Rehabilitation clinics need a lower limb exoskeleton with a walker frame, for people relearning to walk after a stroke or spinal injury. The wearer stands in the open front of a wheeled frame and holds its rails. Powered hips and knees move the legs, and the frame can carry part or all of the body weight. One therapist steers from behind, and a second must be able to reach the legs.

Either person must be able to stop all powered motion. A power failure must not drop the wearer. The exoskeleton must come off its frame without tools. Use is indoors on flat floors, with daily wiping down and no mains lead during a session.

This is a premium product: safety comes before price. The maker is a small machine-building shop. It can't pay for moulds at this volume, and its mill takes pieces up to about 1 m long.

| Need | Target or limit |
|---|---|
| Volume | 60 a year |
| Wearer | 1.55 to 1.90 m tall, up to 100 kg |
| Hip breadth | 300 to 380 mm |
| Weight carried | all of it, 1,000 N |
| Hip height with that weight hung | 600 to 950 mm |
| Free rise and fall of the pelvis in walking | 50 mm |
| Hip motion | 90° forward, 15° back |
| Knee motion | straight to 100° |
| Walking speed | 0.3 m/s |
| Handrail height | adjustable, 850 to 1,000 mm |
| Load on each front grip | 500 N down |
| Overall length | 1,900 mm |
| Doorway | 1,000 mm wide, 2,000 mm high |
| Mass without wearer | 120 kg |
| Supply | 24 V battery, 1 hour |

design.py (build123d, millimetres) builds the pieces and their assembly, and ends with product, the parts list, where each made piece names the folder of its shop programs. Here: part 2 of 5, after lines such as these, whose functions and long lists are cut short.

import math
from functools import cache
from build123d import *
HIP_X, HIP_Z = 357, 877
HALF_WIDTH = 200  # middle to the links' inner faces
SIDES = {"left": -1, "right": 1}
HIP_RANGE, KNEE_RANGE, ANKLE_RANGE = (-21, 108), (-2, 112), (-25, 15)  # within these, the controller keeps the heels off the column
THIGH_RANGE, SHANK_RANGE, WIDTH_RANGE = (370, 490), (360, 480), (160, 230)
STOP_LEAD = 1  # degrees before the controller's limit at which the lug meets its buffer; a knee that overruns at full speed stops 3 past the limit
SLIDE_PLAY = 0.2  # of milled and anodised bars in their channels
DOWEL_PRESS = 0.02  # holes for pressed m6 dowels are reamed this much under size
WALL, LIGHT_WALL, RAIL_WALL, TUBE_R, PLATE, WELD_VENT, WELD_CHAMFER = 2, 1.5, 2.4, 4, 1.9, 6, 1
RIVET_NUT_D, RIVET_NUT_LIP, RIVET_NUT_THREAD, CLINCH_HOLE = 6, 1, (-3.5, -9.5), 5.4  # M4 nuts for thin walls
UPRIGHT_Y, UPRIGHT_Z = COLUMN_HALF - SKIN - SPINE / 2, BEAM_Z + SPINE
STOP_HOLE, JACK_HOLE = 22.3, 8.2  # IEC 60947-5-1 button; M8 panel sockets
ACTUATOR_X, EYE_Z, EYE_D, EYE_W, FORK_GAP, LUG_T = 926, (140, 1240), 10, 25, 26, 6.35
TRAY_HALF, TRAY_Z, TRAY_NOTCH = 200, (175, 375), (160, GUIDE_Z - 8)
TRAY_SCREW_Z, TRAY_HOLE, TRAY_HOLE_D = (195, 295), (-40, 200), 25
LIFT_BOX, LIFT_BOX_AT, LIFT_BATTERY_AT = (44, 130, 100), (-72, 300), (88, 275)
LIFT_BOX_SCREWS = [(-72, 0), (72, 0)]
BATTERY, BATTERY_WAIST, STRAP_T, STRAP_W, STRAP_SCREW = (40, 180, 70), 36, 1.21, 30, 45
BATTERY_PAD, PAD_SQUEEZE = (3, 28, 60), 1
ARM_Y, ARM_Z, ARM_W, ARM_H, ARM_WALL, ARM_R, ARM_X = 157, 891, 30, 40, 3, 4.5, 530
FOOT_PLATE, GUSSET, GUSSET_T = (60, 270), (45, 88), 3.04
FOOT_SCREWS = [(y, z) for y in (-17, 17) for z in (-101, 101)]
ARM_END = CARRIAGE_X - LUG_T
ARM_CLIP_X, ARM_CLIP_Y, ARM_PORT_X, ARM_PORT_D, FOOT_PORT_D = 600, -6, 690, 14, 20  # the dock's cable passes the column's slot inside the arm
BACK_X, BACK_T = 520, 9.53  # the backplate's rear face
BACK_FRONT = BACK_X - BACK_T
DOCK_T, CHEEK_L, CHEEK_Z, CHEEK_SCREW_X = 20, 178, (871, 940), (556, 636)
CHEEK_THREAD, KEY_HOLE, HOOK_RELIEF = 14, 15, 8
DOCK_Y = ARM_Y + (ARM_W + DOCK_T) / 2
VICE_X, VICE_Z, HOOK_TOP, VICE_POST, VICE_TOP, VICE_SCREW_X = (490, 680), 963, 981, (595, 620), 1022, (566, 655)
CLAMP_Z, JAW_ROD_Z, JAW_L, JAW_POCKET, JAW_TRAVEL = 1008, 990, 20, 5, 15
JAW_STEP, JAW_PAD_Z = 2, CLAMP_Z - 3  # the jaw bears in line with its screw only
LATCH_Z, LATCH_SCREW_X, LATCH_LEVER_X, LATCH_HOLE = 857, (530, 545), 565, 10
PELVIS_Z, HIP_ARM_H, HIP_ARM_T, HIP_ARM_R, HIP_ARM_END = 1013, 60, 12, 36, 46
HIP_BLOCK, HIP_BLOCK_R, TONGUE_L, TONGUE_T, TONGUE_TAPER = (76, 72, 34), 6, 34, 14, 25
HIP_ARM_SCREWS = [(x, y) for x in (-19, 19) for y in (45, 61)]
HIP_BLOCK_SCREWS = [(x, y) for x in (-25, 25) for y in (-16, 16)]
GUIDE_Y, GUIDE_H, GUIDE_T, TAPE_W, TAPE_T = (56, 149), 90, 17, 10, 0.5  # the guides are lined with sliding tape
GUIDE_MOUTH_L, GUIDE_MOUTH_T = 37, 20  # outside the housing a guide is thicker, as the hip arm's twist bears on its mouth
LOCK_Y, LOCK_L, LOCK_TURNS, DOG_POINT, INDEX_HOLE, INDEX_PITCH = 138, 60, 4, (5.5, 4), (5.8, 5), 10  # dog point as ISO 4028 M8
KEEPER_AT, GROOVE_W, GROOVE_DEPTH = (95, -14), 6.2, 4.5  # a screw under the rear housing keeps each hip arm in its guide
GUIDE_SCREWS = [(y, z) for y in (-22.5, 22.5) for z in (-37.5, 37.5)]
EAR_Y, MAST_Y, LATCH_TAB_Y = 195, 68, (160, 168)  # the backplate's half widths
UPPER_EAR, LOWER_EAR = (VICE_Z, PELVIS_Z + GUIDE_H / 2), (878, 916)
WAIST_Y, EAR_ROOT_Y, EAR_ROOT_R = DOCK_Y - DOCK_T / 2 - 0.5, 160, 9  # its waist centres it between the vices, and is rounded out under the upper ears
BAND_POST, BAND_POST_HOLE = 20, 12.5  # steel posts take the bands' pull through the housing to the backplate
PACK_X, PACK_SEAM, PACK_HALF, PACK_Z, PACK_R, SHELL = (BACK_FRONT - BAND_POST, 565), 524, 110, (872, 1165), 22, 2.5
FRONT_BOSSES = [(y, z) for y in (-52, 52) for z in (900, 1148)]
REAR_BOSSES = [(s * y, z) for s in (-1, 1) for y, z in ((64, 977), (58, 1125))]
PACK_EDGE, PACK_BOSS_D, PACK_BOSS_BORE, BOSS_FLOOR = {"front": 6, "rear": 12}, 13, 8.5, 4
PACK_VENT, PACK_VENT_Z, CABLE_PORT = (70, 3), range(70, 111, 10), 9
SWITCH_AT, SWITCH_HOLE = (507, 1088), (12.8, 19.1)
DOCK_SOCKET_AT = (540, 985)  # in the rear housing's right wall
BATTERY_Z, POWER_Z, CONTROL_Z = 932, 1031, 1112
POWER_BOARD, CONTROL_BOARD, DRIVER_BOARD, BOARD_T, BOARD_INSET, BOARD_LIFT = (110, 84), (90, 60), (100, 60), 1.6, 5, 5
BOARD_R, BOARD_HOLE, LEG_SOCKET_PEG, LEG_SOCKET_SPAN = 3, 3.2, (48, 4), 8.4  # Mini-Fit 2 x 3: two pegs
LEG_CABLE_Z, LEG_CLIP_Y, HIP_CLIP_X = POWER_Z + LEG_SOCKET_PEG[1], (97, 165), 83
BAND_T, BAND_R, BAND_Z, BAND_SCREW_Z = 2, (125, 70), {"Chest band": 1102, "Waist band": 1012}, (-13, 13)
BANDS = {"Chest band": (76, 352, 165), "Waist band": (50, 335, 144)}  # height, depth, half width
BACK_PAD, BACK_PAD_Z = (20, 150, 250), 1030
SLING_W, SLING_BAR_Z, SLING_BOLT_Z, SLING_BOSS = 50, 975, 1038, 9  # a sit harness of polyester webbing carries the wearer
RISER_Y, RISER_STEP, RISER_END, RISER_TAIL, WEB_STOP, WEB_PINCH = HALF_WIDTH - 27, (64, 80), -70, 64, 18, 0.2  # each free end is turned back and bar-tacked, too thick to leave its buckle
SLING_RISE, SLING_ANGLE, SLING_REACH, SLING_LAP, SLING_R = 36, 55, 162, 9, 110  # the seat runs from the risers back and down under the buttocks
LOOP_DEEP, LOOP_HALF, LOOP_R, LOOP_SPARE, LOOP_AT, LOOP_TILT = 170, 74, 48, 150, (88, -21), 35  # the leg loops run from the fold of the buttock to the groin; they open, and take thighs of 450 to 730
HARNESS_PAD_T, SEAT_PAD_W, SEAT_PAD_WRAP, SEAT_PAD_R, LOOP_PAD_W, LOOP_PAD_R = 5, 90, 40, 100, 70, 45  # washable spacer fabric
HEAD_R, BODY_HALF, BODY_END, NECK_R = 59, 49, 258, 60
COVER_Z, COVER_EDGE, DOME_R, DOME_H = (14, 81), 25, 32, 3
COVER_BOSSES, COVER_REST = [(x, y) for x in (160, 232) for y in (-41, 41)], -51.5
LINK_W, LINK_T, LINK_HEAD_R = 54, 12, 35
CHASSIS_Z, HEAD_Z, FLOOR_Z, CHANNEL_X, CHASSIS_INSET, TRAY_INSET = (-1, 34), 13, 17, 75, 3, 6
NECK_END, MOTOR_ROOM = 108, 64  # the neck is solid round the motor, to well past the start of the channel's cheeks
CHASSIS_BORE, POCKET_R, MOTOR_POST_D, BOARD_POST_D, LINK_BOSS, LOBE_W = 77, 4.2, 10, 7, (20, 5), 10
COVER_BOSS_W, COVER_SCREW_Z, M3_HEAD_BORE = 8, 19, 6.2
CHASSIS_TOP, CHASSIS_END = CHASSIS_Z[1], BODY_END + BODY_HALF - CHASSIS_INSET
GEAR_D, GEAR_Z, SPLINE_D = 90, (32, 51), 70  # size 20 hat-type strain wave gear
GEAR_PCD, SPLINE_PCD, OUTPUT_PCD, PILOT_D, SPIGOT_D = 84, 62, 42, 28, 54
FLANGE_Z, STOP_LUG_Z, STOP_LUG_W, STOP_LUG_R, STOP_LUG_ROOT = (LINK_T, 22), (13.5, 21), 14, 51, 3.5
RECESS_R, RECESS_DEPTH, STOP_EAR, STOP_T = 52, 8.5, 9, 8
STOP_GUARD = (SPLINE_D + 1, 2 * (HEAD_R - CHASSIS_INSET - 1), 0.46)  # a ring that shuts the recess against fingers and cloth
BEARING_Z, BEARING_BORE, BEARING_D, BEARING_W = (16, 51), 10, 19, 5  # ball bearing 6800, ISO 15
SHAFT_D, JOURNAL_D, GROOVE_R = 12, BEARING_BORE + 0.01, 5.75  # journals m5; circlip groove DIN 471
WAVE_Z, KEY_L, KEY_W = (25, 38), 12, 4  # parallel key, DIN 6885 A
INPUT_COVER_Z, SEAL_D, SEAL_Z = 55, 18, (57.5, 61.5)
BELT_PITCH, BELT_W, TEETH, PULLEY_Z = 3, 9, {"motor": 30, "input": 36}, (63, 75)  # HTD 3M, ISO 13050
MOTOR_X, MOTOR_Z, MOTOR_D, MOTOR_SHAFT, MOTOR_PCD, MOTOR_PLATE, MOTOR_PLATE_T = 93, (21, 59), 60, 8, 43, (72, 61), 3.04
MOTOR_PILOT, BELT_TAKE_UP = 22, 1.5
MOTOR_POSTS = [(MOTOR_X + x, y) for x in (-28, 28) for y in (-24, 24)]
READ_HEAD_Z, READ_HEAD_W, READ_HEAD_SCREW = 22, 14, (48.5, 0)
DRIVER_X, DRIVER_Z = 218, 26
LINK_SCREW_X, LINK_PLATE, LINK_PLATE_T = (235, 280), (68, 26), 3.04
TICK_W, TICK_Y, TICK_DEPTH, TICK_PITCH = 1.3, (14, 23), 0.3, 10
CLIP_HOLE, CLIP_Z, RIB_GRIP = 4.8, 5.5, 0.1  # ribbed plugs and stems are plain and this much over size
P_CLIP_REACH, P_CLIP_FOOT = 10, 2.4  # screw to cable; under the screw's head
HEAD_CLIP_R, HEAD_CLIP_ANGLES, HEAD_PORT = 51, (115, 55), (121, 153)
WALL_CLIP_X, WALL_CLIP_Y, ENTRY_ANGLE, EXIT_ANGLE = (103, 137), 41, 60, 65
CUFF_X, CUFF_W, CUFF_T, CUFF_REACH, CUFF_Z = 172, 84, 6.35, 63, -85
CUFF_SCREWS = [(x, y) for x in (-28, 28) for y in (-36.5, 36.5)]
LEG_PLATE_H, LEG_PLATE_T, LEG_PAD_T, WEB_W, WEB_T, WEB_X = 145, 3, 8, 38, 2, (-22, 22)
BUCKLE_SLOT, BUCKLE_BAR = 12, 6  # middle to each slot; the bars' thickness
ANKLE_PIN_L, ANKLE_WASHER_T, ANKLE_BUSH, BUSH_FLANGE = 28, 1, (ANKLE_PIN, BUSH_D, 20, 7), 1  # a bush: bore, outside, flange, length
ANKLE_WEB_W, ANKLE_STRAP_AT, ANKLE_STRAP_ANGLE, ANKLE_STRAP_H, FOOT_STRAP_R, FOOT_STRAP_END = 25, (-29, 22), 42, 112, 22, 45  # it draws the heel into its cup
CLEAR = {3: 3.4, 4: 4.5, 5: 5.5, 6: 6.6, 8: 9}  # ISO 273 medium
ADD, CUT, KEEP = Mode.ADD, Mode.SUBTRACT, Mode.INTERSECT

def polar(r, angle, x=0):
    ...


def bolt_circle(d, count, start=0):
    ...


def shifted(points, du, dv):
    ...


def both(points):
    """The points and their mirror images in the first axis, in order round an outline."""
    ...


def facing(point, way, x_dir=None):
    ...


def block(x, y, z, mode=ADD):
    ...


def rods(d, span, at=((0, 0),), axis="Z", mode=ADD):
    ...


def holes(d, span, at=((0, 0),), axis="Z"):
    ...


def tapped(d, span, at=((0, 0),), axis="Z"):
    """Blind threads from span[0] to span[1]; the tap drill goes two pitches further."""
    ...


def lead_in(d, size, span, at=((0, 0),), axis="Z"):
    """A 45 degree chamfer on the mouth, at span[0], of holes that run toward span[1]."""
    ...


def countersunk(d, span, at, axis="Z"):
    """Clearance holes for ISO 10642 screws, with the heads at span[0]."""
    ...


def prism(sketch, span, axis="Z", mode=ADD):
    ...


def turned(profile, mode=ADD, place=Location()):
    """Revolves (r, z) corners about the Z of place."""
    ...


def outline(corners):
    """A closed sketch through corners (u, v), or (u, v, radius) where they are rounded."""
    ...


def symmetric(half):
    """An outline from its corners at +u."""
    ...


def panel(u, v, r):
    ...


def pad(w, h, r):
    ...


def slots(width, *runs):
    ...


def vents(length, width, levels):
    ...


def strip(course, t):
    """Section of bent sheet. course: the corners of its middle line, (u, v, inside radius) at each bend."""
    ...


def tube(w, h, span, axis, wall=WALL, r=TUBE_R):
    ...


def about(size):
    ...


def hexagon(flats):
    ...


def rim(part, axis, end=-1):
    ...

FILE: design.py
def make_e_clip():
    with BuildPart() as p:
        rods(16, (0, 1))
        holes(8, (0, 1))
        block((0, 8), about(6.8), (0, 1), CUT)
    return p.part


TRAY_SCREWS = [(side * UPRIGHT_Y, z) for side in SIDES.values() for z in TRAY_SCREW_Z]
LIFT_STRAP_SCREWS = shifted([(-STRAP_SCREW, 0), (STRAP_SCREW, 0)], *LIFT_BATTERY_AT)
TRAY_NUTS = LIFT_STRAP_SCREWS + shifted(LIFT_BOX_SCREWS, *LIFT_BOX_AT)


def make_equipment_tray():
    with BuildPart() as p:
        neck, step, top = TRAY_NOTCH[0], TRAY_NOTCH[1] - TRAY_Z[0], TRAY_Z[1] - TRAY_Z[0]
        prism(symmetric([(*corner, 6) for corner in ((TRAY_HALF, 0), (TRAY_HALF, step), (neck, step), (neck, top))]), (-PLATE, 0), "X")
        for d, at in ((CLEAR[4], TRAY_SCREWS), (TRAY_HOLE_D, [TRAY_HOLE]), (CLINCH_HOLE, TRAY_NUTS)):
            holes(d, (-PLATE, 0), shifted(at, 0, -TRAY_Z[0]), "X")
    return p.part


def grommet(hole, wall, lip):
    with BuildPart() as p:
        r, face = hole / 2, wall / 2 + 2
        turned(both([(r - 3, face, 1), (r + lip, face, 1), (r + lip, wall / 2), (r, wall / 2)]))
    return p.part


def make_grommet():
    return grommet(TRAY_HOLE_D, PLATE, 2)


def make_arm_grommet():
    return grommet(ARM_PORT_D, ARM_WALL, 1.5)


LIFT_SOCKETS = {"pendant": (-48, 1), "stop": (-12, 1), "charge": (10, 1), "link": (30, 1), "battery": (52, 1), "motor": (32, -1)}  # y, and top or bottom


def make_lift_controller():
    with BuildPart() as p:
        deep, wide, high = LIFT_BOX
        prism(pad(wide, high, 6), (0, deep), "X")
        prism(pad(wide + 28, 30, 4), (0, 3), "X")
        holes(CLEAR[4], (0, 3), LIFT_BOX_SCREWS, "X")
        for y, end in LIFT_SOCKETS.values():
            block((16, 30), (y - 7, y + 7), (0, end * (high / 2 + 2)))
    return p.part


BATTERY_SOCKET = {"edge": (14, -82, BATTERY[2] / 2), "end": (20, BATTERY[1] / 2, 15)}


def make_battery():
    with BuildPart() as p:
        prism(pad(*BATTERY[1:], 6), (0, BATTERY[0]), "X")
        block((BATTERY_WAIST, BATTERY[0]), about(STRAP_W + 0.4), about(BATTERY[2]), CUT)  # the strap's seat
    return p.part


def make_battery_pad():
    """Drawn free; the strap squeezes it by a third."""
    with BuildPart() as p:
        prism(pad(*BATTERY_PAD[1:], 3), (BATTERY_WAIST, BATTERY_WAIST + BATTERY_PAD[0]), "X")
    return p.part


STRAP_H, STRAP_LEG = BATTERY_WAIST + BATTERY_PAD[0] - PAD_SQUEEZE, (BATTERY[2] + STRAP_T) / 2 + 0.25
BATTERY_STRAP_COURSE = both([(STRAP_T / 2, -STRAP_SCREW - 7), (STRAP_T / 2, -STRAP_LEG, 1.2), (STRAP_H + STRAP_T / 2, -STRAP_LEG, 1.2)])


def make_battery_strap():
    with BuildPart() as p:
        prism(strip(BATTERY_STRAP_COURSE, STRAP_T), about(STRAP_W))
        holes(CLEAR[4], (0, STRAP_T), [(-STRAP_SCREW, 0), (STRAP_SCREW, 0)], "X")
    return p.part


# Lift arms and dock
def make_lift_arm():
    """The cheek's screws pass the inner wall and bear inside the outer one, which is at +Y; turned over, it is the left arm."""
    with BuildPart() as p:
        tube(ARM_W, ARM_H, (0, ARM_END - ARM_X), "X", ARM_WALL, ARM_R)
        at = [(x - ARM_X, 0) for x in CHEEK_SCREW_X]
        holes(CLEAR[8], (0, ARM_W / 2), at, "Y")
        holes(KEY_HOLE, (-ARM_W / 2, 0), at, "Y")
        holes(CLIP_HOLE, (0, ARM_H / 2), [(ARM_CLIP_X - ARM_X, ARM_CLIP_Y)])
        holes(ARM_PORT_D, (0, ARM_H / 2), [(ARM_PORT_X - ARM_X, 0)])
    return p.part


def make_arm_foot():
    with BuildPart() as p:
        prism(pad(*FOOT_PLATE, 6), (0, LUG_T), "X")
        holes(CLEAR[8], (0, LUG_T), FOOT_SCREWS, "X")
        holes(FOOT_PORT_D, (0, LUG_T), axis="X")
    return p.part


def make_arm_gusset():
    """One lies on each side wall of the arm."""
    with BuildPart() as p:
        reach, high = GUSSET
        prism(outline([(0, -high), (0, high), (-8, high), (-reach, ARM_H / 2), (-reach, -ARM_H / 2), (-8, -high)]), about(GUSSET_T), "Y")
    return p.part


def dock_cheek(side):
    """Its origin is on its front edge, level with the arm; the front screw's hole is blind."""
    with BuildPart() as p:
        low, high = (z - ARM_Z for z in CHEEK_Z)
        prism(outline([(0, low, 2), (CHEEK_L, low, 6), (CHEEK_L, high, 16), (0, high, 2)]), about(DOCK_T), "Y")
        tapped(8, (-side * DOCK_T / 2, side * (CHEEK_THREAD - DOCK_T / 2)), [(CHEEK_SCREW_X[0] - BACK_X, 0)], "Y")
        holes(8, about(DOCK_T), [(CHEEK_SCREW_X[1] - BACK_X, 0)], "Y")
        tapped(6, (high, high - CHEEK_THREAD), [(x - BACK_X, 0) for x in VICE_SCREW_X])
        tapped(5, (low, low + 12), [(x - BACK_X, 0) for x in LATCH_SCREW_X])
    return p.part


def make_left_dock_cheek():
    return dock_cheek(-1)


def make_right_dock_cheek():
    return dock_cheek(1)


def make_vice_body():
    """Hook, bed and screw post in one; its origin is on the bed, under the backplate's rear face."""
    with BuildPart() as p:
        (front, rear), (a, b) = ((x - BACK_X for x in pair) for pair in (VICE_X, VICE_POST))
        low, hook, top = CHEEK_Z[1] - VICE_Z, HOOK_TOP - VICE_Z, VICE_TOP - VICE_Z
        prism(outline([(front, low, 4), (rear, low), (rear, 0, 2), (b, 0, 4.5), (b, top, 3), (a, top, 3), (a, 0, 4.5), (-BACK_T, 0), (-BACK_T, hook - 2), (-BACK_T - 2, hook), (front, hook, 4)]), about(DOCK_T), "Y")
        holes(HOOK_RELIEF, about(DOCK_T), [(-BACK_T, HOOK_RELIEF / 2)], "Y")  # the corner's relief runs out flush with the bed
        holes(10, (a, b), [(0, CLAMP_Z - VICE_Z)], "X")
        holes(6.2, (a, b), [(0, JAW_ROD_Z - VICE_Z)], "X")
        countersunk(6, (0, low), [(x - BACK_X, 0) for x in VICE_SCREW_X])
    return p.part


def make_vice_jaw():
    with BuildPart() as p:
        prism(panel(about(DOCK_T), (0.2, VICE_TOP - VICE_Z - 2), 3), (0, JAW_L), "X")
        block((0, JAW_STEP), about(DOCK_T), (0, JAW_PAD_Z - VICE_Z), CUT)
        holes(10.5, (JAW_L - JAW_POCKET, JAW_L), [(0, CLAMP_Z - VICE_Z)], "X")
        holes(6 - DOWEL_PRESS, (0, JAW_L), [(0, JAW_ROD_Z - VICE_Z)], "X")
        lead_in(6 - DOWEL_PRESS, 0.5, (JAW_L, 0), [(0, JAW_ROD_Z - VICE_Z)], "X")
    return p.part


CLAMP_HEAD = (109, 115)  # moulded into the handle


def make_clamp_screw():
    with BuildPart() as p:
        turned([(0, 0), (4, 0), (5, 1), (5, CLAMP_HEAD[1]), (0, CLAMP_HEAD[1])])
        prism(hexagon(12), CLAMP_HEAD)
    return p.part


def make_clamp_handle():
    with BuildPart() as p:
        turned([(5, 100), (8, 100), (11, 134), (0, 134), (0, CLAMP_HEAD[1]), (5, CLAMP_HEAD[1])])
        prism(hexagon(12), CLAMP_HEAD, mode=CUT)
        prism(outline([(-33, 127, 3), (0, 131, 60), (33, 127, 3), (33, 138, 5), (0, 146, 90), (-33, 138, 5)]), about(16), "Y")
    return p.part


def make_latch():
    """Cam-action plunger with a flange; its pin enters the backplate's lower ear."""
    with BuildPart() as p:
        top, screws = CHEEK_Z[0] - LATCH_Z, [(x - BACK_X, 0) for x in LATCH_SCREW_X]
        prism(outline([(0, top), (0, -14, 3), (34, -14), (34, -18), (56, -18, 3), (56, top)]), about(DOCK_T), "Y")
        turned([(0, 0), (4, 0), (4, 11), (2.5, 13), (0, 13)], place=facing((0, 0, 0), (-1, 0, 0)))
        holes(CLEAR[5], (-14, top), screws)
        holes(10, (-14, top - 6), screws)
    return p.part


def make_latch_lever():
    with BuildPart() as p:
        turned([(0, 0), (7, 0), (15, -47, 8), (0, -47)])
    return p.part


def make_latch_knob():
    with BuildPart() as p:
        turned([(0, 0), (5, 0), (7.5, 21, 4), (0, 21)])
    return p.part


# Pelvis
def board_holes(size):
    return [(u * (size[0] / 2 - BOARD_INSET), v * (size[1] / 2 - BOARD_INSET)) for u in (-1, 1) for v in (-1, 1)]


GUIDE_MIDDLE = sum(GUIDE_Y) / 2
BAND_SCREWS = [(0, z + dz) for z in BAND_Z.values() for dz in BAND_SCREW_Z]


def make_backplate():
    """Its origin is on its rear face, level with the hip arms."""
    with BuildPart() as p:
        through, down = (-BACK_T, 0), Pos(0, -PELVIS_Z)
        tab = 2 * LATCH_Z - CHEEK_Z[0]
        lower = [(LATCH_TAB_Y[0], LOWER_EAR[0], 8), (LATCH_TAB_Y[1], tab, 6), (EAR_Y, tab, 6), (EAR_Y, LOWER_EAR[1], 6), (WAIST_Y, LOWER_EAR[1], 5)]
        sill = UPPER_EAR[0] - 2 * EAR_ROOT_R
        root = [(WAIST_Y, sill, 2), (EAR_ROOT_Y, sill, EAR_ROOT_R), (EAR_ROOT_Y, UPPER_EAR[0], EAR_ROOT_R)]
        upper = [*root, (EAR_Y, UPPER_EAR[0], 2), (EAR_Y, UPPER_EAR[1], 10), (MAST_Y, UPPER_EAR[1], 8), (MAST_Y, PACK_Z[1] - 7, 8)]
        prism(down * symmetric(lower + upper), through, "X")
        drilled = [
            (CLEAR[6], shifted(GUIDE_SCREWS, GUIDE_MIDDLE, PELVIS_Z) + shifted(GUIDE_SCREWS, -GUIDE_MIDDLE, PELVIS_Z)),
            (8, [(-LOCK_Y, PELVIS_Z), (LOCK_Y, PELVIS_Z)]),
            (LATCH_HOLE, [(-DOCK_Y, LATCH_Z), (DOCK_Y, LATCH_Z)]),
            (6, BAND_SCREWS + [(side * KEEPER_AT[0], PELVIS_Z + KEEPER_AT[1]) for side in SIDES.values()]),
            (4, FRONT_BOSSES + REAR_BOSSES + [(0, BATTERY_Z - STRAP_SCREW), (0, BATTERY_Z + STRAP_SCREW)]),
            (3, shifted(board_holes(POWER_BOARD), 0, POWER_Z) + shifted(board_holes(CONTROL_BOARD), 0, CONTROL_Z)),
            (CLIP_HOLE, [(side * y, LEG_CABLE_Z) for side in SIDES.values() for y in LEG_CLIP_Y]),
        ]
        for d, at in drilled:
            holes(d, through, shifted(at, 0, -PELVIS_Z), "X")
    return p.part


def pack_tub(inset, span, edge):
    """The back housing's body from its seam, span[0], to its rounded outer face, span[1]."""
    with BuildPart() as p:
        prism(panel(about(2 * (PACK_HALF - inset)), (PACK_Z[0] + inset - PELVIS_Z, PACK_Z[1] - inset - PELVIS_Z), PACK_R - inset), span, "X")
        fillet(rim(p, Axis.X, -1 if span[1] > span[0] else 0), edge - inset)
    return p.part


def make_housing_front():
    """Its origin is on the seam, level with the hip arms."""
    with BuildPart() as p:
        face, plate = PACK_X[0] - PACK_SEAM, BACK_FRONT - PACK_SEAM
        add(pack_tub(0, (0, face), PACK_EDGE["front"]))
        add(pack_tub(SHELL, (0, face + SHELL), PACK_EDGE["front"]), mode=CUT)
        bosses = shifted(FRONT_BOSSES, 0, -PELVIS_Z)
        rods(PACK_BOSS_D, (face + 1, plate), bosses, "X")
        holes(CLEAR[4], (face, plate), bosses, "X")
        holes(PACK_BOSS_BORE, (face, plate - BOSS_FLOOR), bosses, "X")
        holes(BAND_POST_HOLE, (face, plate), shifted(BAND_SCREWS, 0, -PELVIS_Z), "X")
        for side in SIDES.values():  # notches round the backplate and the width guides
            wall = (side * 60, side * (PACK_HALF + 1))
            block((plate - 0.5, 0), wall, (LOWER_EAR[0] - PELVIS_Z - 0.5, UPPER_EAR[1] - PELVIS_Z + 0.5), CUT)
            block((plate - GUIDE_T - 0.5, 0), wall, about(GUIDE_H + 1), CUT)
        x, z = SWITCH_AT[0] - PACK_SEAM, SWITCH_AT[1] - PELVIS_Z
        block([x + u for u in about(SWITCH_HOLE[0])], (-PACK_HALF, 5 - PACK_HALF), [z + v for v in about(SWITCH_HOLE[1])], CUT)
        holes(JACK_HOLE, (PACK_HALF - 5, PACK_HALF), [(x, z)], "Y")
    return p.part


def make_housing_rear():
    with BuildPart() as p:
        face, plate = PACK_X[1] - PACK_SEAM, BACK_X - PACK_SEAM
        add(pack_tub(0, (0, face), PACK_EDGE["rear"]))
        add(pack_tub(SHELL, (0, face - SHELL), PACK_EDGE["rear"]), mode=CUT)
        bosses = shifted(REAR_BOSSES, 0, -PELVIS_Z)
        rods(PACK_BOSS_D, (plate, face - 1), bosses, "X")
        holes(CLEAR[4], (plate, face), bosses, "X")
        holes(PACK_BOSS_BORE, (plate + BOSS_FLOOR, face), bosses, "X")
        cable = (plate + CLIP_Z, LEG_CABLE_Z - PELVIS_Z)
        prism(slots(CABLE_PORT, (cable, (-10, cable[1]))), about(3 * PACK_HALF), "Y", CUT)
        prism(vents(*PACK_VENT, PACK_VENT_Z), (face - 4, face), "X", CUT)
        holes(JACK_HOLE, (PACK_HALF - 5, PACK_HALF), shifted([DOCK_SOCKET_AT], -PACK_SEAM, -PELVIS_Z), "Y")
    return p.part


CHANNEL = (HIP_ARM_T + SLIDE_PLAY + 2 * TAPE_T, HIP_ARM_H + SLIDE_PLAY + 2 * TAPE_T)  # of a width guide
HIP_ARM_BACK = BACK_FRONT - TAPE_T - SLIDE_PLAY


def make_width_guide():
    """Its mouth is at +Y; turned over, it is the left guide."""
    with BuildPart() as p:
        length, through = GUIDE_Y[1] - GUIDE_Y[0], (-GUIDE_MOUTH_T, 0)
        prism(pad(length, GUIDE_H, 3), through, "X")
        block((-GUIDE_MOUTH_T, -GUIDE_T), (-length / 2, length / 2 - GUIDE_MOUTH_L), about(GUIDE_H), CUT)
        block((-CHANNEL[0], 0), about(2 * GUIDE_H), about(CHANNEL[1]), CUT)
        holes(6, through, GUIDE_SCREWS, "X")
    return p.part


def make_slide_tape():
    with BuildPart() as p:
        block(about(GUIDE_Y[1] - GUIDE_Y[0]), about(TAPE_W), (0, TAPE_T))
    return p.part


def make_hip_arm():
    """Seen from above, with the origin over the hip on the link's inner face; turned over, it is the left arm, so it has a keeper's groove for each side."""
    with BuildPart() as p:
        front, back, outer, end = HIP_BLOCK[1] / 2 + 0.2, HIP_ARM_BACK - HIP_X, TONGUE_T + HIP_ARM_T, HIP_ARM_END - HALF_WIDTH
        prism(outline([(front, TONGUE_T), (back - HIP_ARM_T, TONGUE_T, HIP_ARM_R - HIP_ARM_T), (back - HIP_ARM_T, end, 2), (back, end, 2), (back, outer, HIP_ARM_R), (front, outer)]), about(HIP_ARM_H))
        prism(slots(GROOVE_W, *[[(y - w, z) for w in WIDTH_RANGE] for y, z in both([KEEPER_AT])]), (back - GROOVE_DEPTH, back), "X", CUT)
        holes(INDEX_HOLE[0], (back - INDEX_HOLE[1], back), [(LOCK_Y - w, 0) for w in range(WIDTH_RANGE[0], WIDTH_RANGE[1] + 1, INDEX_PITCH)], "X")
        countersunk(6, (outer, TONGUE_T), [(y, x) for x, y in HIP_ARM_SCREWS], "Y")
        holes(4, (outer, TONGUE_T), [(HIP_CLIP_X, 0)], "Y")
    return p.part


def make_width_knob():
    """Its point enters an index hole and its shoulder clamps the arm; the star stands clear behind the housing."""
    with BuildPart() as p:
        r, tip, star = DOG_POINT[0] / 2, -DOG_POINT[1], (LOCK_L + 2, LOCK_L + 14)
        turned([(0, tip), (r - 0.5, tip), (r, tip + 0.5), (r, 0), (4, 0), (4, LOCK_L - 8), (7, LOCK_L - 8), (7, star[0]), (0, star[0])])
        rods(32, star)
        holes(10, star, bolt_circle(35, 6))
    return p.part


def make_hip_block():
    with BuildPart() as p:
        high, wide, thick = HIP_BLOCK
        r, taper = HIP_BLOCK_R + 1, math.radians(TONGUE_TAPER)
        prism(pad(high, wide, r), (0, thick))
        fillet(rim(p, Axis.Z), HIP_BLOCK_R)
        shoulder = wide / 2 - r + r * math.tan(taper / 2)  # from here the tongue narrows to the hip arm's height
        half = [(high / 2, 0), (high / 2, shoulder, r), (HIP_ARM_H / 2, shoulder + (high - HIP_ARM_H) / 2 / math.tan(taper), 10), (HIP_ARM_H / 2, wide / 2 + TONGUE_L, 3)]
        prism(symmetric(half), (0, TONGUE_T))
        block(about(high), about(LINK_W + SLIDE_PLAY), (0, LINK_T), CUT)
        tapped(6, (LINK_T, LINK_T + 15), HIP_BLOCK_SCREWS)
        holes(6, (0, TONGUE_T), HIP_ARM_SCREWS)
    return p.part


def webbing_eye(deep):
    """A strap's end, which passes round the buckle's bar and is sewn back on itself."""
    out = -deep - BUCKLE_BAR - WEB_T
    return [(-deep - WEB_T, -BUCKLE_SLOT - 19), (out, -BUCKLE_SLOT - 11, 4), (out, -BUCKLE_SLOT, WEB_T), (-deep, -BUCKLE_SLOT, WEB_T)]


def webbing_tail(deep, *lie):
    """A strap's free end, which passes round the buckle's ladder bar and is pulled to length; lie: its corners, from the tip on."""
    return [*lie, *webbing_eye(deep)[2:]]


def spare_length(deep, half, r, run):
    """A free end that lies back round the loop's corner, and run further along its side."""
    side = -half - WEB_T - 1
    return (r + run - deep, side), (-deep - BUCKLE_BAR - WEB_T, side, r + WEB_T + 1)


def buckled(deep, lie, half):
    """A loop from the corners of its half at -Y, where its free end lies; the other end is sewn to the buckle."""
    return [*webbing_tail(deep, *lie), *both([*webbing_eye(deep), *half])[len(webbing_eye(deep)):]]


def band_course(name):
    _, deep, half = BANDS[name]
    return buckled(deep, spare_length(deep, half, BAND_R[0], 5), [(-deep, -half, BAND_R[0]), (-BAND_T / 2, -half, BAND_R[1])])


def band(name):
    with BuildPart() as p:
        prism(strip(band_course(name), BAND_T), about(BANDS[name][0]))
        holes(CLEAR[6], (-BAND_T, 0), [(0, z) for z in BAND_SCREW_Z], "X")
    return p.part


def make_chest_band():
    return band("Chest band")


def make_waist_band():
    return band("Waist band")


SLING_BAR_Y = HALF_WIDTH - SLING_BOSS + 1.5
SLING_OUT, SLING_IN = (SLING_BAR_Y + side * (BUCKLE_BAR + WEB_T) / 2 for side in (1, -1))
WEB_FOLD, HARNESS_Y, PAD_INSET = BUCKLE_BAR + WEB_T, RISER_Y - WEB_T, (WEB_T + HARNESS_PAD_T) / 2


def sewn_stop(u, v, way):
    """The corners of a free end at (u, v), from its tip on; it is turned back toward way along u."""
    return [(u + way * WEB_STOP, v - WEB_FOLD), (u, v - WEB_FOLD, WEB_T), (u, v, WEB_T)]


def riser_course():
    """Its two plies close to an eye under the buckle."""
    (low, high), top, tail = RISER_STEP, SLING_BAR_Z + WEB_FOLD / 2 - HIP_Z, HARNESS_Y - WEB_T - 1
    slope = (high - low) / (SLING_OUT - RISER_Y)
    alongside = [(low + (y - RISER_Y) * slope + (WEB_T + 0.05) * math.hypot(1, slope), y, 6) for y in (tail, SLING_IN)]
    free_end = [*sewn_stop(top - RISER_TAIL, tail, 1), *alongside, (top, SLING_IN, WEB_T)]
    return [*free_end, (top, SLING_OUT, WEB_T), (high, SLING_OUT, 8), (low, RISER_Y, 8), (RISER_END, RISER_Y)]


def make_sling_riser():
    """Hangs from a hip link's buckle; the seat and a leg loop are box-stitched to it. X is up from the hip's axis, Y outward."""
    with BuildPart() as p:
        prism(strip(riser_course(), WEB_T), about(SLING_W))
    return p.part


SLING_COURSE = both([(-SLING_LAP, -HARNESS_Y), (SLING_REACH, -HARNESS_Y, SLING_R)])


def make_pelvic_sling():
    """The seat's load webbing, from riser to riser. X is rearward and down, Y across."""
    with BuildPart() as p:
        prism(strip(SLING_COURSE, WEB_T), about(SLING_W))
    return p.part


def seat_pad_course():
    tangent = (SEAT_PAD_R + HARNESS_PAD_T / 2) * math.tan(math.radians(SEAT_PAD_WRAP / 2))
    x, y = SLING_REACH - PAD_INSET, HARNESS_Y - PAD_INSET - SLING_R + tangent
    dy, dx = polar(tangent + 10, SEAT_PAD_WRAP)
    return both([(x - dx, -y - dy), (x, -y, SEAT_PAD_R)])


def harness_pad(course, width):
    with BuildPart() as p:
        prism(strip(course, HARNESS_PAD_T), about(width))
    return p.part


def make_seat_pad():
    return harness_pad(seat_pad_course(), SEAT_PAD_W)

def loop_course():
    side = -LOOP_HALF - 2 * WEB_T - 1  # the free end lies outside the riser
    lie = [*sewn_stop(LOOP_R + LOOP_SPARE - LOOP_DEEP, side, -1), (-LOOP_DEEP - WEB_FOLD, side, LOOP_R + 2 * WEB_T + 1)]
    return buckled(LOOP_DEEP, lie, [(-LOOP_DEEP, -LOOP_HALF, LOOP_R), (-WEB_T / 2, -LOOP_HALF, LOOP_R)])


def make_leg_loop():
    """Passes round the top of the thigh and buckles in front. X is rearward."""
    with BuildPart() as p:
        prism(strip(loop_course(), WEB_T), about(SLING_W))
    return p.part


LOOP_PAD_COURSE = both([(LOOP_R + WEB_T - LOOP_DEEP, PAD_INSET - LOOP_HALF), (-WEB_T / 2 - PAD_INSET, PAD_INSET - LOOP_HALF, LOOP_PAD_R)])


def make_loop_pad():
    return harness_pad(LOOP_PAD_COURSE, LOOP_PAD_W)


def make_sling_buckle():
    """Anchor plate with a locking bar. Its origin is on the hip link, at the screw; X is down and Z toward the wearer."""
    with BuildPart() as p:
        bar, half, middle = SLING_BOLT_Z - SLING_BAR_Z, SLING_W / 2 + 7, HALF_WIDTH - SLING_BAR_Y
        plate = (2 * middle - SLING_BOSS, SLING_BOSS)
        prism(outline(both([(-13, 13, 10), (bar - 22, half, 10), (bar + 14, half, 6)])), plate)
        block((bar - BUCKLE_BAR / 2 - WEB_T + WEB_PINCH, bar + 8), about(SLING_W + 1), plate, CUT)
        rods(BUCKLE_BAR, about(SLING_W + 8), [(bar, middle)], "Y")  # it slides, and jams the webbing against the slot's edge; drawn jammed
        rods(16, (0, SLING_BOSS))
        holes(CLEAR[8], (0, SLING_BOSS))
    return p.part


def make_back_pad():
    with BuildPart() as p:
        prism(pad(*BACK_PAD[1:], 25), (-BACK_PAD[0], 0), "X")
        prism(slots(20, *[[(0, z + dz - BACK_PAD_Z) for dz in BAND_SCREW_Z] for z in BAND_Z.values()]), (-BACK_PAD[0], 0), "X", CUT)
    return p.part


def buckle(width):
    """Side-release buckle, shut."""
    with BuildPart() as p:
        through, bar = (-BUCKLE_BAR - WEB_T, WEB_T), BUCKLE_SLOT + (WEB_T + BUCKLE_BAR) / 2
        prism(pad(2 * bar + BUCKLE_BAR + 4, width + 6, 2.5), through, "X")
        fillet(rim(p, Axis.X, 0), 2)
        for side in SIDES.values():
            block(through, (side * (BUCKLE_SLOT - WEB_T), side * 2 * bar), about(width), CUT)
            holes(14, through, [(0, side * (width / 2 + 5))], "X")
        rods(BUCKLE_BAR, about(width), both([(-BUCKLE_BAR / 2, bar)]))
    return p.part


def make_chest_buckle():
    return buckle(BANDS["Chest band"][0])


def make_waist_buckle():
    return buckle(BANDS["Waist band"][0])


def make_loop_buckle():
    return buckle(SLING_W)


def make_strap_buckle():
    return buckle(WEB_W)


def make_ankle_buckle():
    return buckle(ANKLE_WEB_W)


def circuit_board(size, pegs=()):
    with BuildPart() as p:
        prism(pad(*size, BOARD_R), (0, BOARD_T))
        holes(BOARD_HOLE, (0, BOARD_T), board_holes(size))
        if pegs:
            holes(3, (0, BOARD_T), pegs)
    return p.part


def make_power_board():
    return circuit_board(POWER_BOARD, [(side * LEG_SOCKET_PEG[0], LEG_SOCKET_PEG[1] + v) for side in SIDES.values() for v in about(LEG_SOCKET_SPAN)])


def make_control_board():
    return circuit_board(CONTROL_BOARD)


def make_driver_board():
    return circuit_board(DRIVER_BOARD)


def make_rocker_switch():
    with BuildPart() as p:
        block(about(19), about(12.7), (-11, 0))
        block(about(21), about(15), (0, 2))
        prism(outline([(-8.3, 2), (8.3, 2), (8.3, 5), (-8.3, 3)]), about(10), "Y")
        for x in (-3.5, 3.5):
            block((x - 0.4, x + 0.4), about(4.8), (-17.1, -11))
    return p.part


def make_charge_socket():
    with BuildPart() as p:
        turned([(0, -13), (3.25, -13), (3.25, -8), (4, -8), (4, 0), (5, 0), (5, 2), (2.8, 2), (2.8, -7), (1, -7), (1, 0), (0, 0)])
    return p.part


def make_panel_socket():
    with BuildPart() as p:
        turned([(0, -10), (4, -10), (4, 0), (6, 0), (6, 3), (0, 3)])
    return p.part


# Drive module
def capsule(inset):
    """The module's outline: a round head blended into a straight body with a round end."""
    with BuildSketch() as sketch:
        Circle(HEAD_R - inset)
        SlotCenterPoint((BODY_END / 2, 0), (BODY_END, 0), 2 * (BODY_HALF - inset))
        fillet(sketch.vertices().filter_by_position(Axis.X, 1, HEAD_R - inset - 1), NECK_R + inset)
    return sketch.sketch


def sector(r, start, end):
    with BuildSketch() as sketch:
        with BuildLine():
            arc = CenterArc((0, 0), r, start, end - start)
            Polyline(arc @ 1, (0, 0), arc @ 0)
        make_face()
    return sketch.sketch


def stop_recess(inset=0):
    """Half a disc; at both ends it runs out through the rim, where the buffers' ears lie."""
    with BuildSketch() as sketch:
        add(sector(RECESS_R - inset, 90, 270))
        Rectangle(STOP_EAR - inset, 2 * HEAD_R, align=(Align.MAX, Align.CENTER))
    return sketch.sketch


GEAR_SCREWS = bolt_circle(GEAR_PCD, 12, 15)
SPLINE_SCREWS = [at for k, at in enumerate(bolt_circle(SPLINE_PCD, 20)) if k % 5]
DRIVER_SCREWS = shifted(board_holes(DRIVER_BOARD), DRIVER_X, 0)
CLIP_SEATS = {  # on the +Y side: where each cable clip stands, and the cable's heading there
    "head": (polar(HEAD_CLIP_R, HEAD_CLIP_ANGLES[0]), HEAD_CLIP_ANGLES[0] - 100),
    "neck": (polar(HEAD_CLIP_R, HEAD_CLIP_ANGLES[1]), HEAD_CLIP_ANGLES[1] - 80),
    "motor": ((WALL_CLIP_X[0], WALL_CLIP_Y), 0),
    "entry": ((WALL_CLIP_X[0], WALL_CLIP_Y), -ENTRY_ANGLE),
    "wall": ((WALL_CLIP_X[1], WALL_CLIP_Y), -25),
    "exit": (polar(WALL_CLIP_Y, EXIT_ANGLE, BODY_END), EXIT_ANGLE),
}


def tray_pocket():
    with BuildSketch() as sketch:
        add(capsule(TRAY_INSET))
        add(outline(both([(-HEAD_R, HEAD_R), (NECK_END, HEAD_R)])), mode=CUT)
        with Locations((MOTOR_X, 0)):
            Circle(MOTOR_ROOM / 2)
        lobes = [((x, y), (x, 2 * y)) for x, y in COVER_BOSSES + both([(x, WALL_CLIP_Y) for x in WALL_CLIP_X])]
        lobes += [(polar(WALL_CLIP_Y, a, BODY_END), polar(HEAD_R, a, BODY_END)) for a in (-EXIT_ANGLE, EXIT_ANGLE)]
        add(slots(LOBE_W, *lobes), mode=CUT)
        offset(amount=-POCKET_R)
        offset(amount=POCKET_R)
    return sketch.sketch


def make_chassis():
    with BuildPart() as p:
        low, top = CHASSIS_Z
        link_screws = [(x, 0) for x in LINK_SCREW_X]
        prism(capsule(CHASSIS_INSET), CHASSIS_Z)
        block((-HEAD_R, CHANNEL_X), about(2 * HEAD_R), (low, HEAD_Z), CUT)  # the link above swings here
        block((0, 2 * BODY_END), about(LINK_W + SLIDE_PLAY), (low, LINK_T), CUT)  # the link below slides here
        prism(stop_recess(), (HEAD_Z, HEAD_Z + RECESS_DEPTH), mode=CUT)
        prism(tray_pocket(), (FLOOR_Z, top), mode=CUT)
        block((0, MOTOR_X), about(READ_HEAD_W), (READ_HEAD_Z, top), CUT)
        holes(CHASSIS_BORE, CHASSIS_Z)
        holes(GEAR_D, (GEAR_Z[0], top))  # H7 pilot
        lead_in(GEAR_D, 0.4, (top, low))
        rods(MOTOR_POST_D, (FLOOR_Z, top), [at for at in MOTOR_POSTS if at[0] > NECK_END])
        rods(BOARD_POST_D, (FLOOR_Z, DRIVER_Z), DRIVER_SCREWS)
        rods(LINK_BOSS[0], (FLOOR_Z, FLOOR_Z + LINK_BOSS[1]), link_screws)
        holes(10, (LINK_T, top), link_screws)  # for steel inserts: these screws are loosened for every wearer
        tapped(3, (GEAR_Z[0], GEAR_Z[0] - 8), GEAR_SCREWS)
        tapped(4, (top, top - 10), MOTOR_POSTS)
        tapped(3, (DRIVER_Z, DRIVER_Z - 8), DRIVER_SCREWS)
        holes(3, (HEAD_Z, top), [READ_HEAD_SCREW])
        tapped(5, (low, low + 13), shifted(CUFF_SCREWS, CUFF_X, 0))
        holes(CLEAR[3], CHASSIS_Z, COVER_BOSSES)
        holes(M3_HEAD_BORE, (low, COVER_SCREW_Z), COVER_BOSSES)
        holes(CLIP_HOLE, (top - 7, top), both(sorted({seat for seat, _ in CLIP_SEATS.values()})))
    return p.part


@cache
def cover_body(inset):
    with BuildPart() as p:
        top = COVER_Z[1] - inset
        prism(capsule(inset), (COVER_Z[0], top))
        fillet(rim(p, Axis.Z), COVER_EDGE - inset)
        turned([(0, top), (DOME_R, top), (DOME_R / 2, top + DOME_H, 140), (0, top + DOME_H)])
    return p.part


def drive_cover(rear, at_hip):
    """rear: the sign of Y behind the leg. The hip's cable enters at the head, the knee's at the side."""
    with BuildPart() as p:
        add(cover_body(0))
        add(cover_body(SHELL), mode=CUT)
        with BuildPart(mode=Mode.PRIVATE) as bosses:
            prism(slots(COVER_BOSS_W, ((COVER_REST, 0), (-HEAD_R, 0)), *[((x, y), (x, 2 * y)) for x, y in COVER_BOSSES]), (CHASSIS_TOP, COVER_Z[1]))
            add(cover_body(SHELL / 2), mode=KEEP)
        add(bosses.part)
        holes(4, (CHASSIS_TOP, CHASSIS_TOP + 8), COVER_BOSSES)
        level = CHASSIS_TOP + CLIP_Z
        for name in ["exit"] if at_hip else ["exit", "entry"]:
            (x, y), heading = CLIP_SEATS[name]
            port = Plane((x, rear * y, level), (0, 0, -1), (*polar(1, rear * (heading % 180)), 0))
            extrude(port * slots(CABLE_PORT, ((0, 0), (level, 0))), 15, dir=port.z_dir, mode=CUT)
        if at_hip:
            prism(sector(HEAD_R + 1, *sorted(-rear * a for a in HEAD_PORT)), (0, level + 5), mode=CUT)
    return p.part


def make_left_thigh_cover():
    return drive_cover(1, True)


def make_right_thigh_cover():
    return drive_cover(-1, True)


def make_left_shank_cover():
    return drive_cover(1, False)


def make_right_shank_cover():
    return drive_cover(-1, False)


def make_circular_spline():
    with BuildPart() as p:
        low, r = FLANGE_Z[1], SPIGOT_D / 2
        turned([(25.6, 31), (SPLINE_D / 2, 31), (SPLINE_D / 2, low), (r + 1.9, low), (r + 1.9, low + 1.2), (r + 0.01, low + 1.2), (r + 0.01, low + 2.7), (25.6, low + 2.7)])
        holes(3.2, (low, 31), SPLINE_SCREWS)
    return p.part


def make_output_bearing_inner():
    with BuildPart() as p:
        turned([(27, 31), (35, 31), (35, 37), (38, 40), (35, 43), (35, 47), (27, 47)])
        holes(3, (31, 38), SPLINE_SCREWS)
    return p.part


def make_output_bearing_outer():
    with BuildPart() as p:
        low, r = GEAR_Z[0], GEAR_D / 2 - 0.01
        turned([(35.05, low), (r - 0.4, low), (r, low + 0.4), (r, 48), (35.05, 48), (35.05, 43), (38.05, 40), (35.05, 37)])
        holes(CLEAR[3], GEAR_Z, GEAR_SCREWS)
    return p.part


def make_flexspline():
    with BuildPart() as p:
        top, r = GEAR_Z[1], GEAR_D / 2 - 0.01
        turned([(24.9, WAVE_Z[0]), (25.5, WAVE_Z[0]), (25.5, 48), (r, 48), (r, top), (39, top), (39, top - 1.2), (37, top - 1.2), (37, top), (35, top), (35, 48.6), (24.9, 48.6)])
        holes(CLEAR[3], GEAR_Z, GEAR_SCREWS)
    return p.part


def make_wave_generator():
    with BuildPart() as p:
        low, top = WAVE_Z
        turned([(SHAFT_D / 2 + 0.01, low), (24.85, low), (24.85, low + 7), (12, low + 7), (12, top), (SHAFT_D / 2 + 0.01, top)])
        block((0, SHAFT_D / 2 + 1.8), about(KEY_W), WAVE_Z, CUT)
    return p.part


OUTPUT_SCREWS, OUTPUT_DOWEL = bolt_circle(OUTPUT_PCD, 6, 30), (OUTPUT_PCD / 2, 0)
SPIGOT_TOP, PILOT_END, FLANGE_SEAT = FLANGE_Z[1] + 2.5, 4, FLANGE_Z[0] + 4
FLANGE_PROFILE = [(SPIGOT_D / 2 - 0.4, SPIGOT_TOP), (SPIGOT_D / 2, SPIGOT_TOP - 0.4), (SPIGOT_D / 2, FLANGE_Z[1]), (SPLINE_D / 2, FLANGE_Z[1]), (SPLINE_D / 2, FLANGE_Z[0])]
PILOT_PROFILE = [(PILOT_D / 2 - 0.8, PILOT_END), (PILOT_D / 2 - 0.02, PILOT_END + 0.8), (PILOT_D / 2 - 0.02, FLANGE_Z[0])]
FLANGE_BORE = [(BEARING_D / 2 + 0.5, SPIGOT_TOP), (BEARING_D / 2, SPIGOT_TOP - 0.5), (BEARING_D / 2, BEARING_Z[0]), (7.5, BEARING_Z[0]), (7.5, BEARING_Z[0] - 2)]


def stop_lug():
    with BuildSketch() as sketch:
        Circle(SPLINE_D / 2)
        Rectangle(HEAD_R, STOP_LUG_W, align=(Align.MAX, Align.CENTER))
        fillet(sketch.vertices().filter_by_position(Axis.X, -SPLINE_D / 2, -1), STOP_LUG_ROOT)
        Circle(STOP_LUG_R, mode=KEEP)
        Circle(SPIGOT_D / 2, mode=CUT)
    return sketch.sketch


def make_output_flange():
    """The stop lug is cut from the solid; it stands out toward -X, opposite the dowel."""
    with BuildPart() as p:
        turned([*FLANGE_PROFILE, *PILOT_PROFILE[::-1], (0, PILOT_END), (0, FLANGE_BORE[-1][1]), *FLANGE_BORE[::-1]])
        prism(stop_lug(), STOP_LUG_Z)
        holes(CLEAR[3], FLANGE_Z, SPLINE_SCREWS)
        holes(M3_HEAD_BORE, (FLANGE_Z[0], FLANGE_SEAT), SPLINE_SCREWS)
        holes(6, (FLANGE_Z[0], SPIGOT_TOP), OUTPUT_SCREWS)  # screws set in thread sealant
        holes(5 - DOWEL_PRESS, (FLANGE_Z[0], SPIGOT_TOP), [OUTPUT_DOWEL])
    return p.part


SHAFT_ENDS, COLLAR_Z, GROOVE_Z = (BEARING_Z[0], PULLEY_Z[1]), (WAVE_Z[1], WAVE_Z[1] + 3), (WAVE_Z[0] - 1.1, WAVE_Z[0])
KEY_Z, KEY_FLOOR, FLAT_DEPTH = sum(WAVE_Z) / 2, SHAFT_D / 2 - 2.5, 0.5
SHAFT_OUTER = [(JOURNAL_D / 2 - 0.6, SHAFT_ENDS[1]), (JOURNAL_D / 2, SHAFT_ENDS[1] - 1), (JOURNAL_D / 2, BEARING_Z[1]), (SHAFT_D / 2, BEARING_Z[1]), (SHAFT_D / 2, COLLAR_Z[1]), (7.5, COLLAR_Z[1]), (7.5, COLLAR_Z[0])]
SHAFT_INNER = [(JOURNAL_D / 2 - 0.4, SHAFT_ENDS[0]), (JOURNAL_D / 2, SHAFT_ENDS[0] + 0.6), (JOURNAL_D / 2, BEARING_Z[0] + BEARING_W), (SHAFT_D / 2, BEARING_Z[0] + BEARING_W), (SHAFT_D / 2, COLLAR_Z[0])]


def key_outline():
    return slots(KEY_W, [(0, KEY_Z + z) for z in about(KEY_L - KEY_W)])


def make_input_shaft():
    with BuildPart() as p:
        turned([(0, SHAFT_ENDS[1]), *SHAFT_OUTER, *SHAFT_INNER[::-1], (0, SHAFT_ENDS[0])])
        turned([(GROOVE_R, GROOVE_Z[0]), (SHAFT_D, GROOVE_Z[0]), (SHAFT_D, GROOVE_Z[1]), (GROOVE_R, GROOVE_Z[1])], CUT)
        prism(key_outline(), (KEY_FLOOR, SHAFT_D), "X", CUT)
        block((JOURNAL_D / 2 - FLAT_DEPTH, SHAFT_D), about(SHAFT_D), PULLEY_Z, CUT)
    return p.part


def make_shaft_key():
    with BuildPart() as p:
        prism(key_outline(), (KEY_FLOOR, KEY_FLOOR + KEY_W), "X")
    return p.part


def make_circlip():
    with BuildPart() as p:
        rods(15.5, (0, 1))
        holes(2 * GROOVE_R, (0, 1))
        block((-8, 0), about(2), (0, 1), CUT)
    return p.part


SKIRT_R, SKIRT_Z, LIP_R, LIP_Z = GEAR_D / 2 + 2, GEAR_Z[1] - 2.5, 7.5, BEARING_Z[1] + BEARING_W + 0.3
BEARING_SEAT = [(GEAR_D / 2 + 0.4, SKIRT_Z), (GEAR_D / 2, SKIRT_Z + 0.4), (GEAR_D / 2, GEAR_Z[1]), (BEARING_D / 2 + 0.4, GEAR_Z[1]), (BEARING_D / 2, GEAR_Z[1] + 0.4), (BEARING_D / 2, LIP_Z), (LIP_R, LIP_Z)]
SEAL_SEAT = [(SEAL_D / 2 + 0.4, SEAL_Z[1]), (SEAL_D / 2, SEAL_Z[1] - 0.4), (SEAL_D / 2, SEAL_Z[0])]
INPUT_COVER_TOP = [(13.5, SEAL_Z[1]), (14, SEAL_Z[1] - 0.5), (14, INPUT_COVER_Z), (SKIRT_R, INPUT_COVER_Z), (SKIRT_R, SKIRT_Z)]


def make_input_cover():
    with BuildPart() as p:
        turned([*INPUT_COVER_TOP, *BEARING_SEAT, (LIP_R, SEAL_Z[0]), *SEAL_SEAT[::-1]])
        holes(CLEAR[3], (SKIRT_Z, INPUT_COVER_Z), GEAR_SCREWS)
    return p.part


def ring(bore, d, width):
    with BuildPart() as p:
        rods(d, (0, width))
        holes(bore, (0, width))
    return p.part


def make_bearing_inner():
    return ring(BEARING_BORE, 12.9, BEARING_W)


def make_bearing_outer():
    return ring(13, BEARING_D, BEARING_W)


def make_encoder_ring():
    return ring(SPLINE_D + 0.05, SPLINE_D + 5, 6)


def make_washer():
    return ring(5.3, 10, ANKLE_WASHER_T)


INSTEP_WASHER, BAND_WASHER = (4.3, 12, 1.6), (6.4, 18, 1.6)


def make_instep_washer():
    return ring(*INSTEP_WASHER)


def make_band_washer():
    return ring(*BAND_WASHER)


def make_lip_seal():
    with BuildPart() as p:
        turned([(SEAL_D / 2, 0), (SEAL_D / 2, 4), (5.5, 4), (JOURNAL_D / 2, 1), (6, 0.5), (6.5, 3), (8, 3), (8, 0)])
    return p.part


def make_o_ring(bore):
    with BuildPart() as p:
        Torus(bore / 2 + 0.75, 0.75)
    return p.part


READ_HEAD_SOCKET = (55, 0, READ_HEAD_Z + 9)


def make_read_head():
    with BuildPart() as p:
        block((SPLINE_D / 2 + 3.2, 58), about(READ_HEAD_W - 0.2), (READ_HEAD_Z, READ_HEAD_Z + 6))
        block((52.5, 58), about(12), (READ_HEAD_Z, READ_HEAD_SOCKET[2]))
        holes(3.2, (0, CHASSIS_TOP), [READ_HEAD_SCREW])
    return p.part


def stop_face(joint):
    """The face of a buffer: X runs along the lug's flank as it meets the buffer, and Y toward the lug."""
    low, high = {"hip": HIP_RANGE, "knee": KNEE_RANGE}[joint]
    return Rot(0, 0, 180 - (high - low) / 2 + STOP_LEAD) * Pos(0, -STOP_LUG_W / 2)


def stop_block(joint):
    """A buffer of 60 Shore D polyurethane, which fills one end of the stop recess and bears on its wall.

    The knee's takes the drive's 5.8 J in 4 degrees, at 145 N m and a sixth of its length.
    """
    with BuildPart() as p:
        prism(stop_recess(0.3), about(STOP_T))
        prism(stop_face(joint) * outline([(0, 0), (0, -HEAD_R), (HEAD_R, -HEAD_R), (HEAD_R, 0)]), about(STOP_T), mode=KEEP)
        rods(STOP_GUARD[1], about(STOP_T), mode=KEEP)
        holes(CHASSIS_BORE, about(STOP_T))
    return p.part


def make_hip_stop():
    return stop_block("hip")


def make_knee_stop():
    return stop_block("knee")


def make_stop_guard():
    return ring(*STOP_GUARD)


LINK_INSERT_L = FLOOR_Z + LINK_BOSS[1] - LINK_T


def make_link_insert():
    return ring(6, 10, LINK_INSERT_L)


MOTOR_SCREWS = bolt_circle(MOTOR_PCD, 4)
MOTOR_TAB_X, MOTOR_TAB_Z = 41, MOTOR_Z[1] - 10


def make_motor_stator():
    with BuildPart() as p:
        low, top = MOTOR_Z
        turned([(4.05, low + 4), (25, low + 4), (25, top - 8), (MOTOR_D / 2, top - 8), (MOTOR_D / 2, top), (MOTOR_PILOT / 2, top), (MOTOR_PILOT / 2, top + 2), (4.05, top + 2)])
        block((20, MOTOR_TAB_X), about(34), (top - 7.5, top - 6))  # sensor board
        block((33, MOTOR_TAB_X), about(32), (top - 13, top - 7))  # its sockets
        holes(4, (top - 7, top), MOTOR_SCREWS)
    return p.part


def make_motor_rotor():
    with BuildPart() as p:
        low, top = MOTOR_Z
        r = MOTOR_SHAFT / 2
        turned([(0, low), (MOTOR_D / 2, low, 2), (MOTOR_D / 2, top - 9), (25.5, top - 9), (25.5, low + 2), (6, low + 2), (6, low + 3.95), (r, low + 3.95), (r, top + 2.05), (5.5, top + 2.05), (5.5, top + 3), (r, top + 3), (r, PULLEY_Z[1]), (0, PULLEY_Z[1])])
        block((r - FLAT_DEPTH, r), about(MOTOR_SHAFT), PULLEY_Z, CUT)
    return p.part


def make_motor_plate():
    """Slides in its slots to tension the belt."""
    with BuildPart() as p:
        through = (0, MOTOR_PLATE_T)
        prism(pad(*MOTOR_PLATE, 5), through)
        holes(MOTOR_PILOT + 0.2, through)
        holes(CLEAR[4], through, MOTOR_SCREWS)
        prism(slots(CLEAR[4], *[((x - BELT_TAKE_UP, y), (x + BELT_TAKE_UP, y)) for x, y in shifted(MOTOR_POSTS, -MOTOR_X, 0)]), through, mode=CUT)
    return p.part


BELT_Z = sum(PULLEY_Z) / 2


def pulley_radius(which):
    """Over the teeth: the pitch line lies 0.38 further out, in the belt's cord."""
    return TEETH[which] * BELT_PITCH / (2 * math.pi) - 0.38


def pulley(which, bore, flanged):
    with BuildPart() as p:
        r, (low, top) = pulley_radius(which), PULLEY_Z
        rods(2 * r, PULLEY_Z)
        holes(1.9, PULLEY_Z, bolt_circle(2 * r - 0.7, TEETH[which]))
        if flanged:
            rods(2 * r + 4, (low, low + 1))
            rods(2 * r + 4, (top - 1, top))
        holes(bore + 0.03, PULLEY_Z)
        holes(4, (0, r), [(0, BELT_Z)], "X")
    return p.part


def make_motor_pulley():
    return pulley("motor", MOTOR_SHAFT, True)


def make_input_pulley():
    """Without flanges, so that the belt slides onto it."""
    return pulley("input", BEARING_BORE, False)


def belt_loop(more):
    big, small = pulley_radius("input") + more, pulley_radius("motor") + more
    angle = math.degrees(math.acos((big - small) / MOTOR_X))
    with BuildSketch() as sketch:
        with BuildLine():
            a, b = CenterArc((0, 0), big, angle, 360 - 2 * angle), CenterArc((MOTOR_X, 0), small, -angle, 2 * angle)
            Line(a @ 1, b @ 0)
            Line(b @ 1, a @ 0)
        make_face()
    return sketch.sketch


def make_belt():
    with BuildPart() as p:
        prism(belt_loop(1.2), about(BELT_W))  # its back, without the teeth
        prism(belt_loop(0), about(BELT_W), mode=CUT)
    return p.part


def spacer(d, flats, length, stud):
    with BuildPart() as p:
        prism(hexagon(flats), (0, length))
        rods(d, (-stud, 0))
        holes(d, (max(length - 9, 0.5), length))
    return p.part


def make_motor_spacer():
    return spacer(4, 7, MOTOR_Z[1] - CHASSIS_TOP, 8)


def make_board_spacer():
    return spacer(3, 5.5, BOARD_LIFT, 6)


def make_band_post():
    return spacer(6, 10, BAND_POST, 8)


def p_clip(bore):
    """Its origin is under the screw; the cable runs along X."""
    with BuildPart() as p:
        eye = [(-P_CLIP_REACH, CLIP_Z)]
        rods(bore + P_CLIP_FOOT, about(9), eye, "X")
        block(about(9), (-P_CLIP_REACH - 1, 2 - P_CLIP_REACH), (0, CLIP_Z))
        prism(symmetric([(4.5, -P_CLIP_REACH), (4.5, 5, 4)]), (0, P_CLIP_FOOT))
        holes(bore, about(9), eye, "X")
        holes(CLEAR[4], (0, P_CLIP_FOOT))
    return p.part


def make_large_p_clip():
    return p_clip(6.4)


def make_small_p_clip():
    return p_clip(3.4)


def cable_clip(bore):
    """Fir-tree clip; the cable runs along X."""
    with BuildPart() as p:
        rods(bore + 2.6, about(6), [(0, CLIP_Z)], "X")  # its ring snaps open; drawn closed
        block(about(6), about(6), (0, CLIP_Z - 1))
        rods(CLIP_HOLE + RIB_GRIP, (-5, 0))
        holes(bore, about(6), [(0, CLIP_Z)], "X")
    return p.part


def make_large_clip():
    return cable_clip(6.4)


def make_small_clip():
    return cable_clip(3.4)


# Links: flat, and turned over for the right leg
HIP_CLOCK, KNEE_CLOCK = -sum(HIP_RANGE) / 2, sum(KNEE_RANGE) / 2  # the left flanges' turn in their links


def clocked(points, angle):
    return [tuple(Vector(p).rotate(Axis.Z, angle))[:2] for p in points]


def link_bar(length, clock):
    """A bar toward -X with a round head that takes the output flange."""
    with BuildSketch() as sketch:
        Circle(LINK_HEAD_R)
        add(panel((-length, 0), about(LINK_W), 4))
        fillet(sketch.vertices().filter_by_position(Axis.X, -LINK_HEAD_R, -1), 20)
    prism(sketch.sketch, (0, LINK_T))
    holes(PILOT_D, (0, LINK_T))
    holes(CLEAR[6], (0, LINK_T), clocked(OUTPUT_SCREWS, clock))
    holes(5.03, (0, LINK_T), clocked([OUTPUT_DOWEL], clock))
    lead_in(PILOT_D, 0.5, (0, LINK_T))
    lead_in(PILOT_D, 0.5, (LINK_T, 0))


def link_length(travel):
    return travel[1] - LINK_SCREW_X[0] + 20


def length_setting(travel):
    """The clamp screws' slot, and on both faces a tick every 10 mm, read at the end of the chassis."""
    prism(slots(CLEAR[6], ((LINK_SCREW_X[0] - travel[1] + 0.3, 0), (LINK_SCREW_X[1] - travel[0] - 0.3, 0))), (0, LINK_T), mode=CUT)
    ticks = slots(TICK_W, *[[(CHASSIS_END - length, y) for y in TICK_Y] for length in range(travel[0], travel[1] + 1, TICK_PITCH)])
    prism(ticks, (0, TICK_DEPTH), mode=CUT)
    prism(ticks, (LINK_T - TICK_DEPTH, LINK_T), mode=CUT)
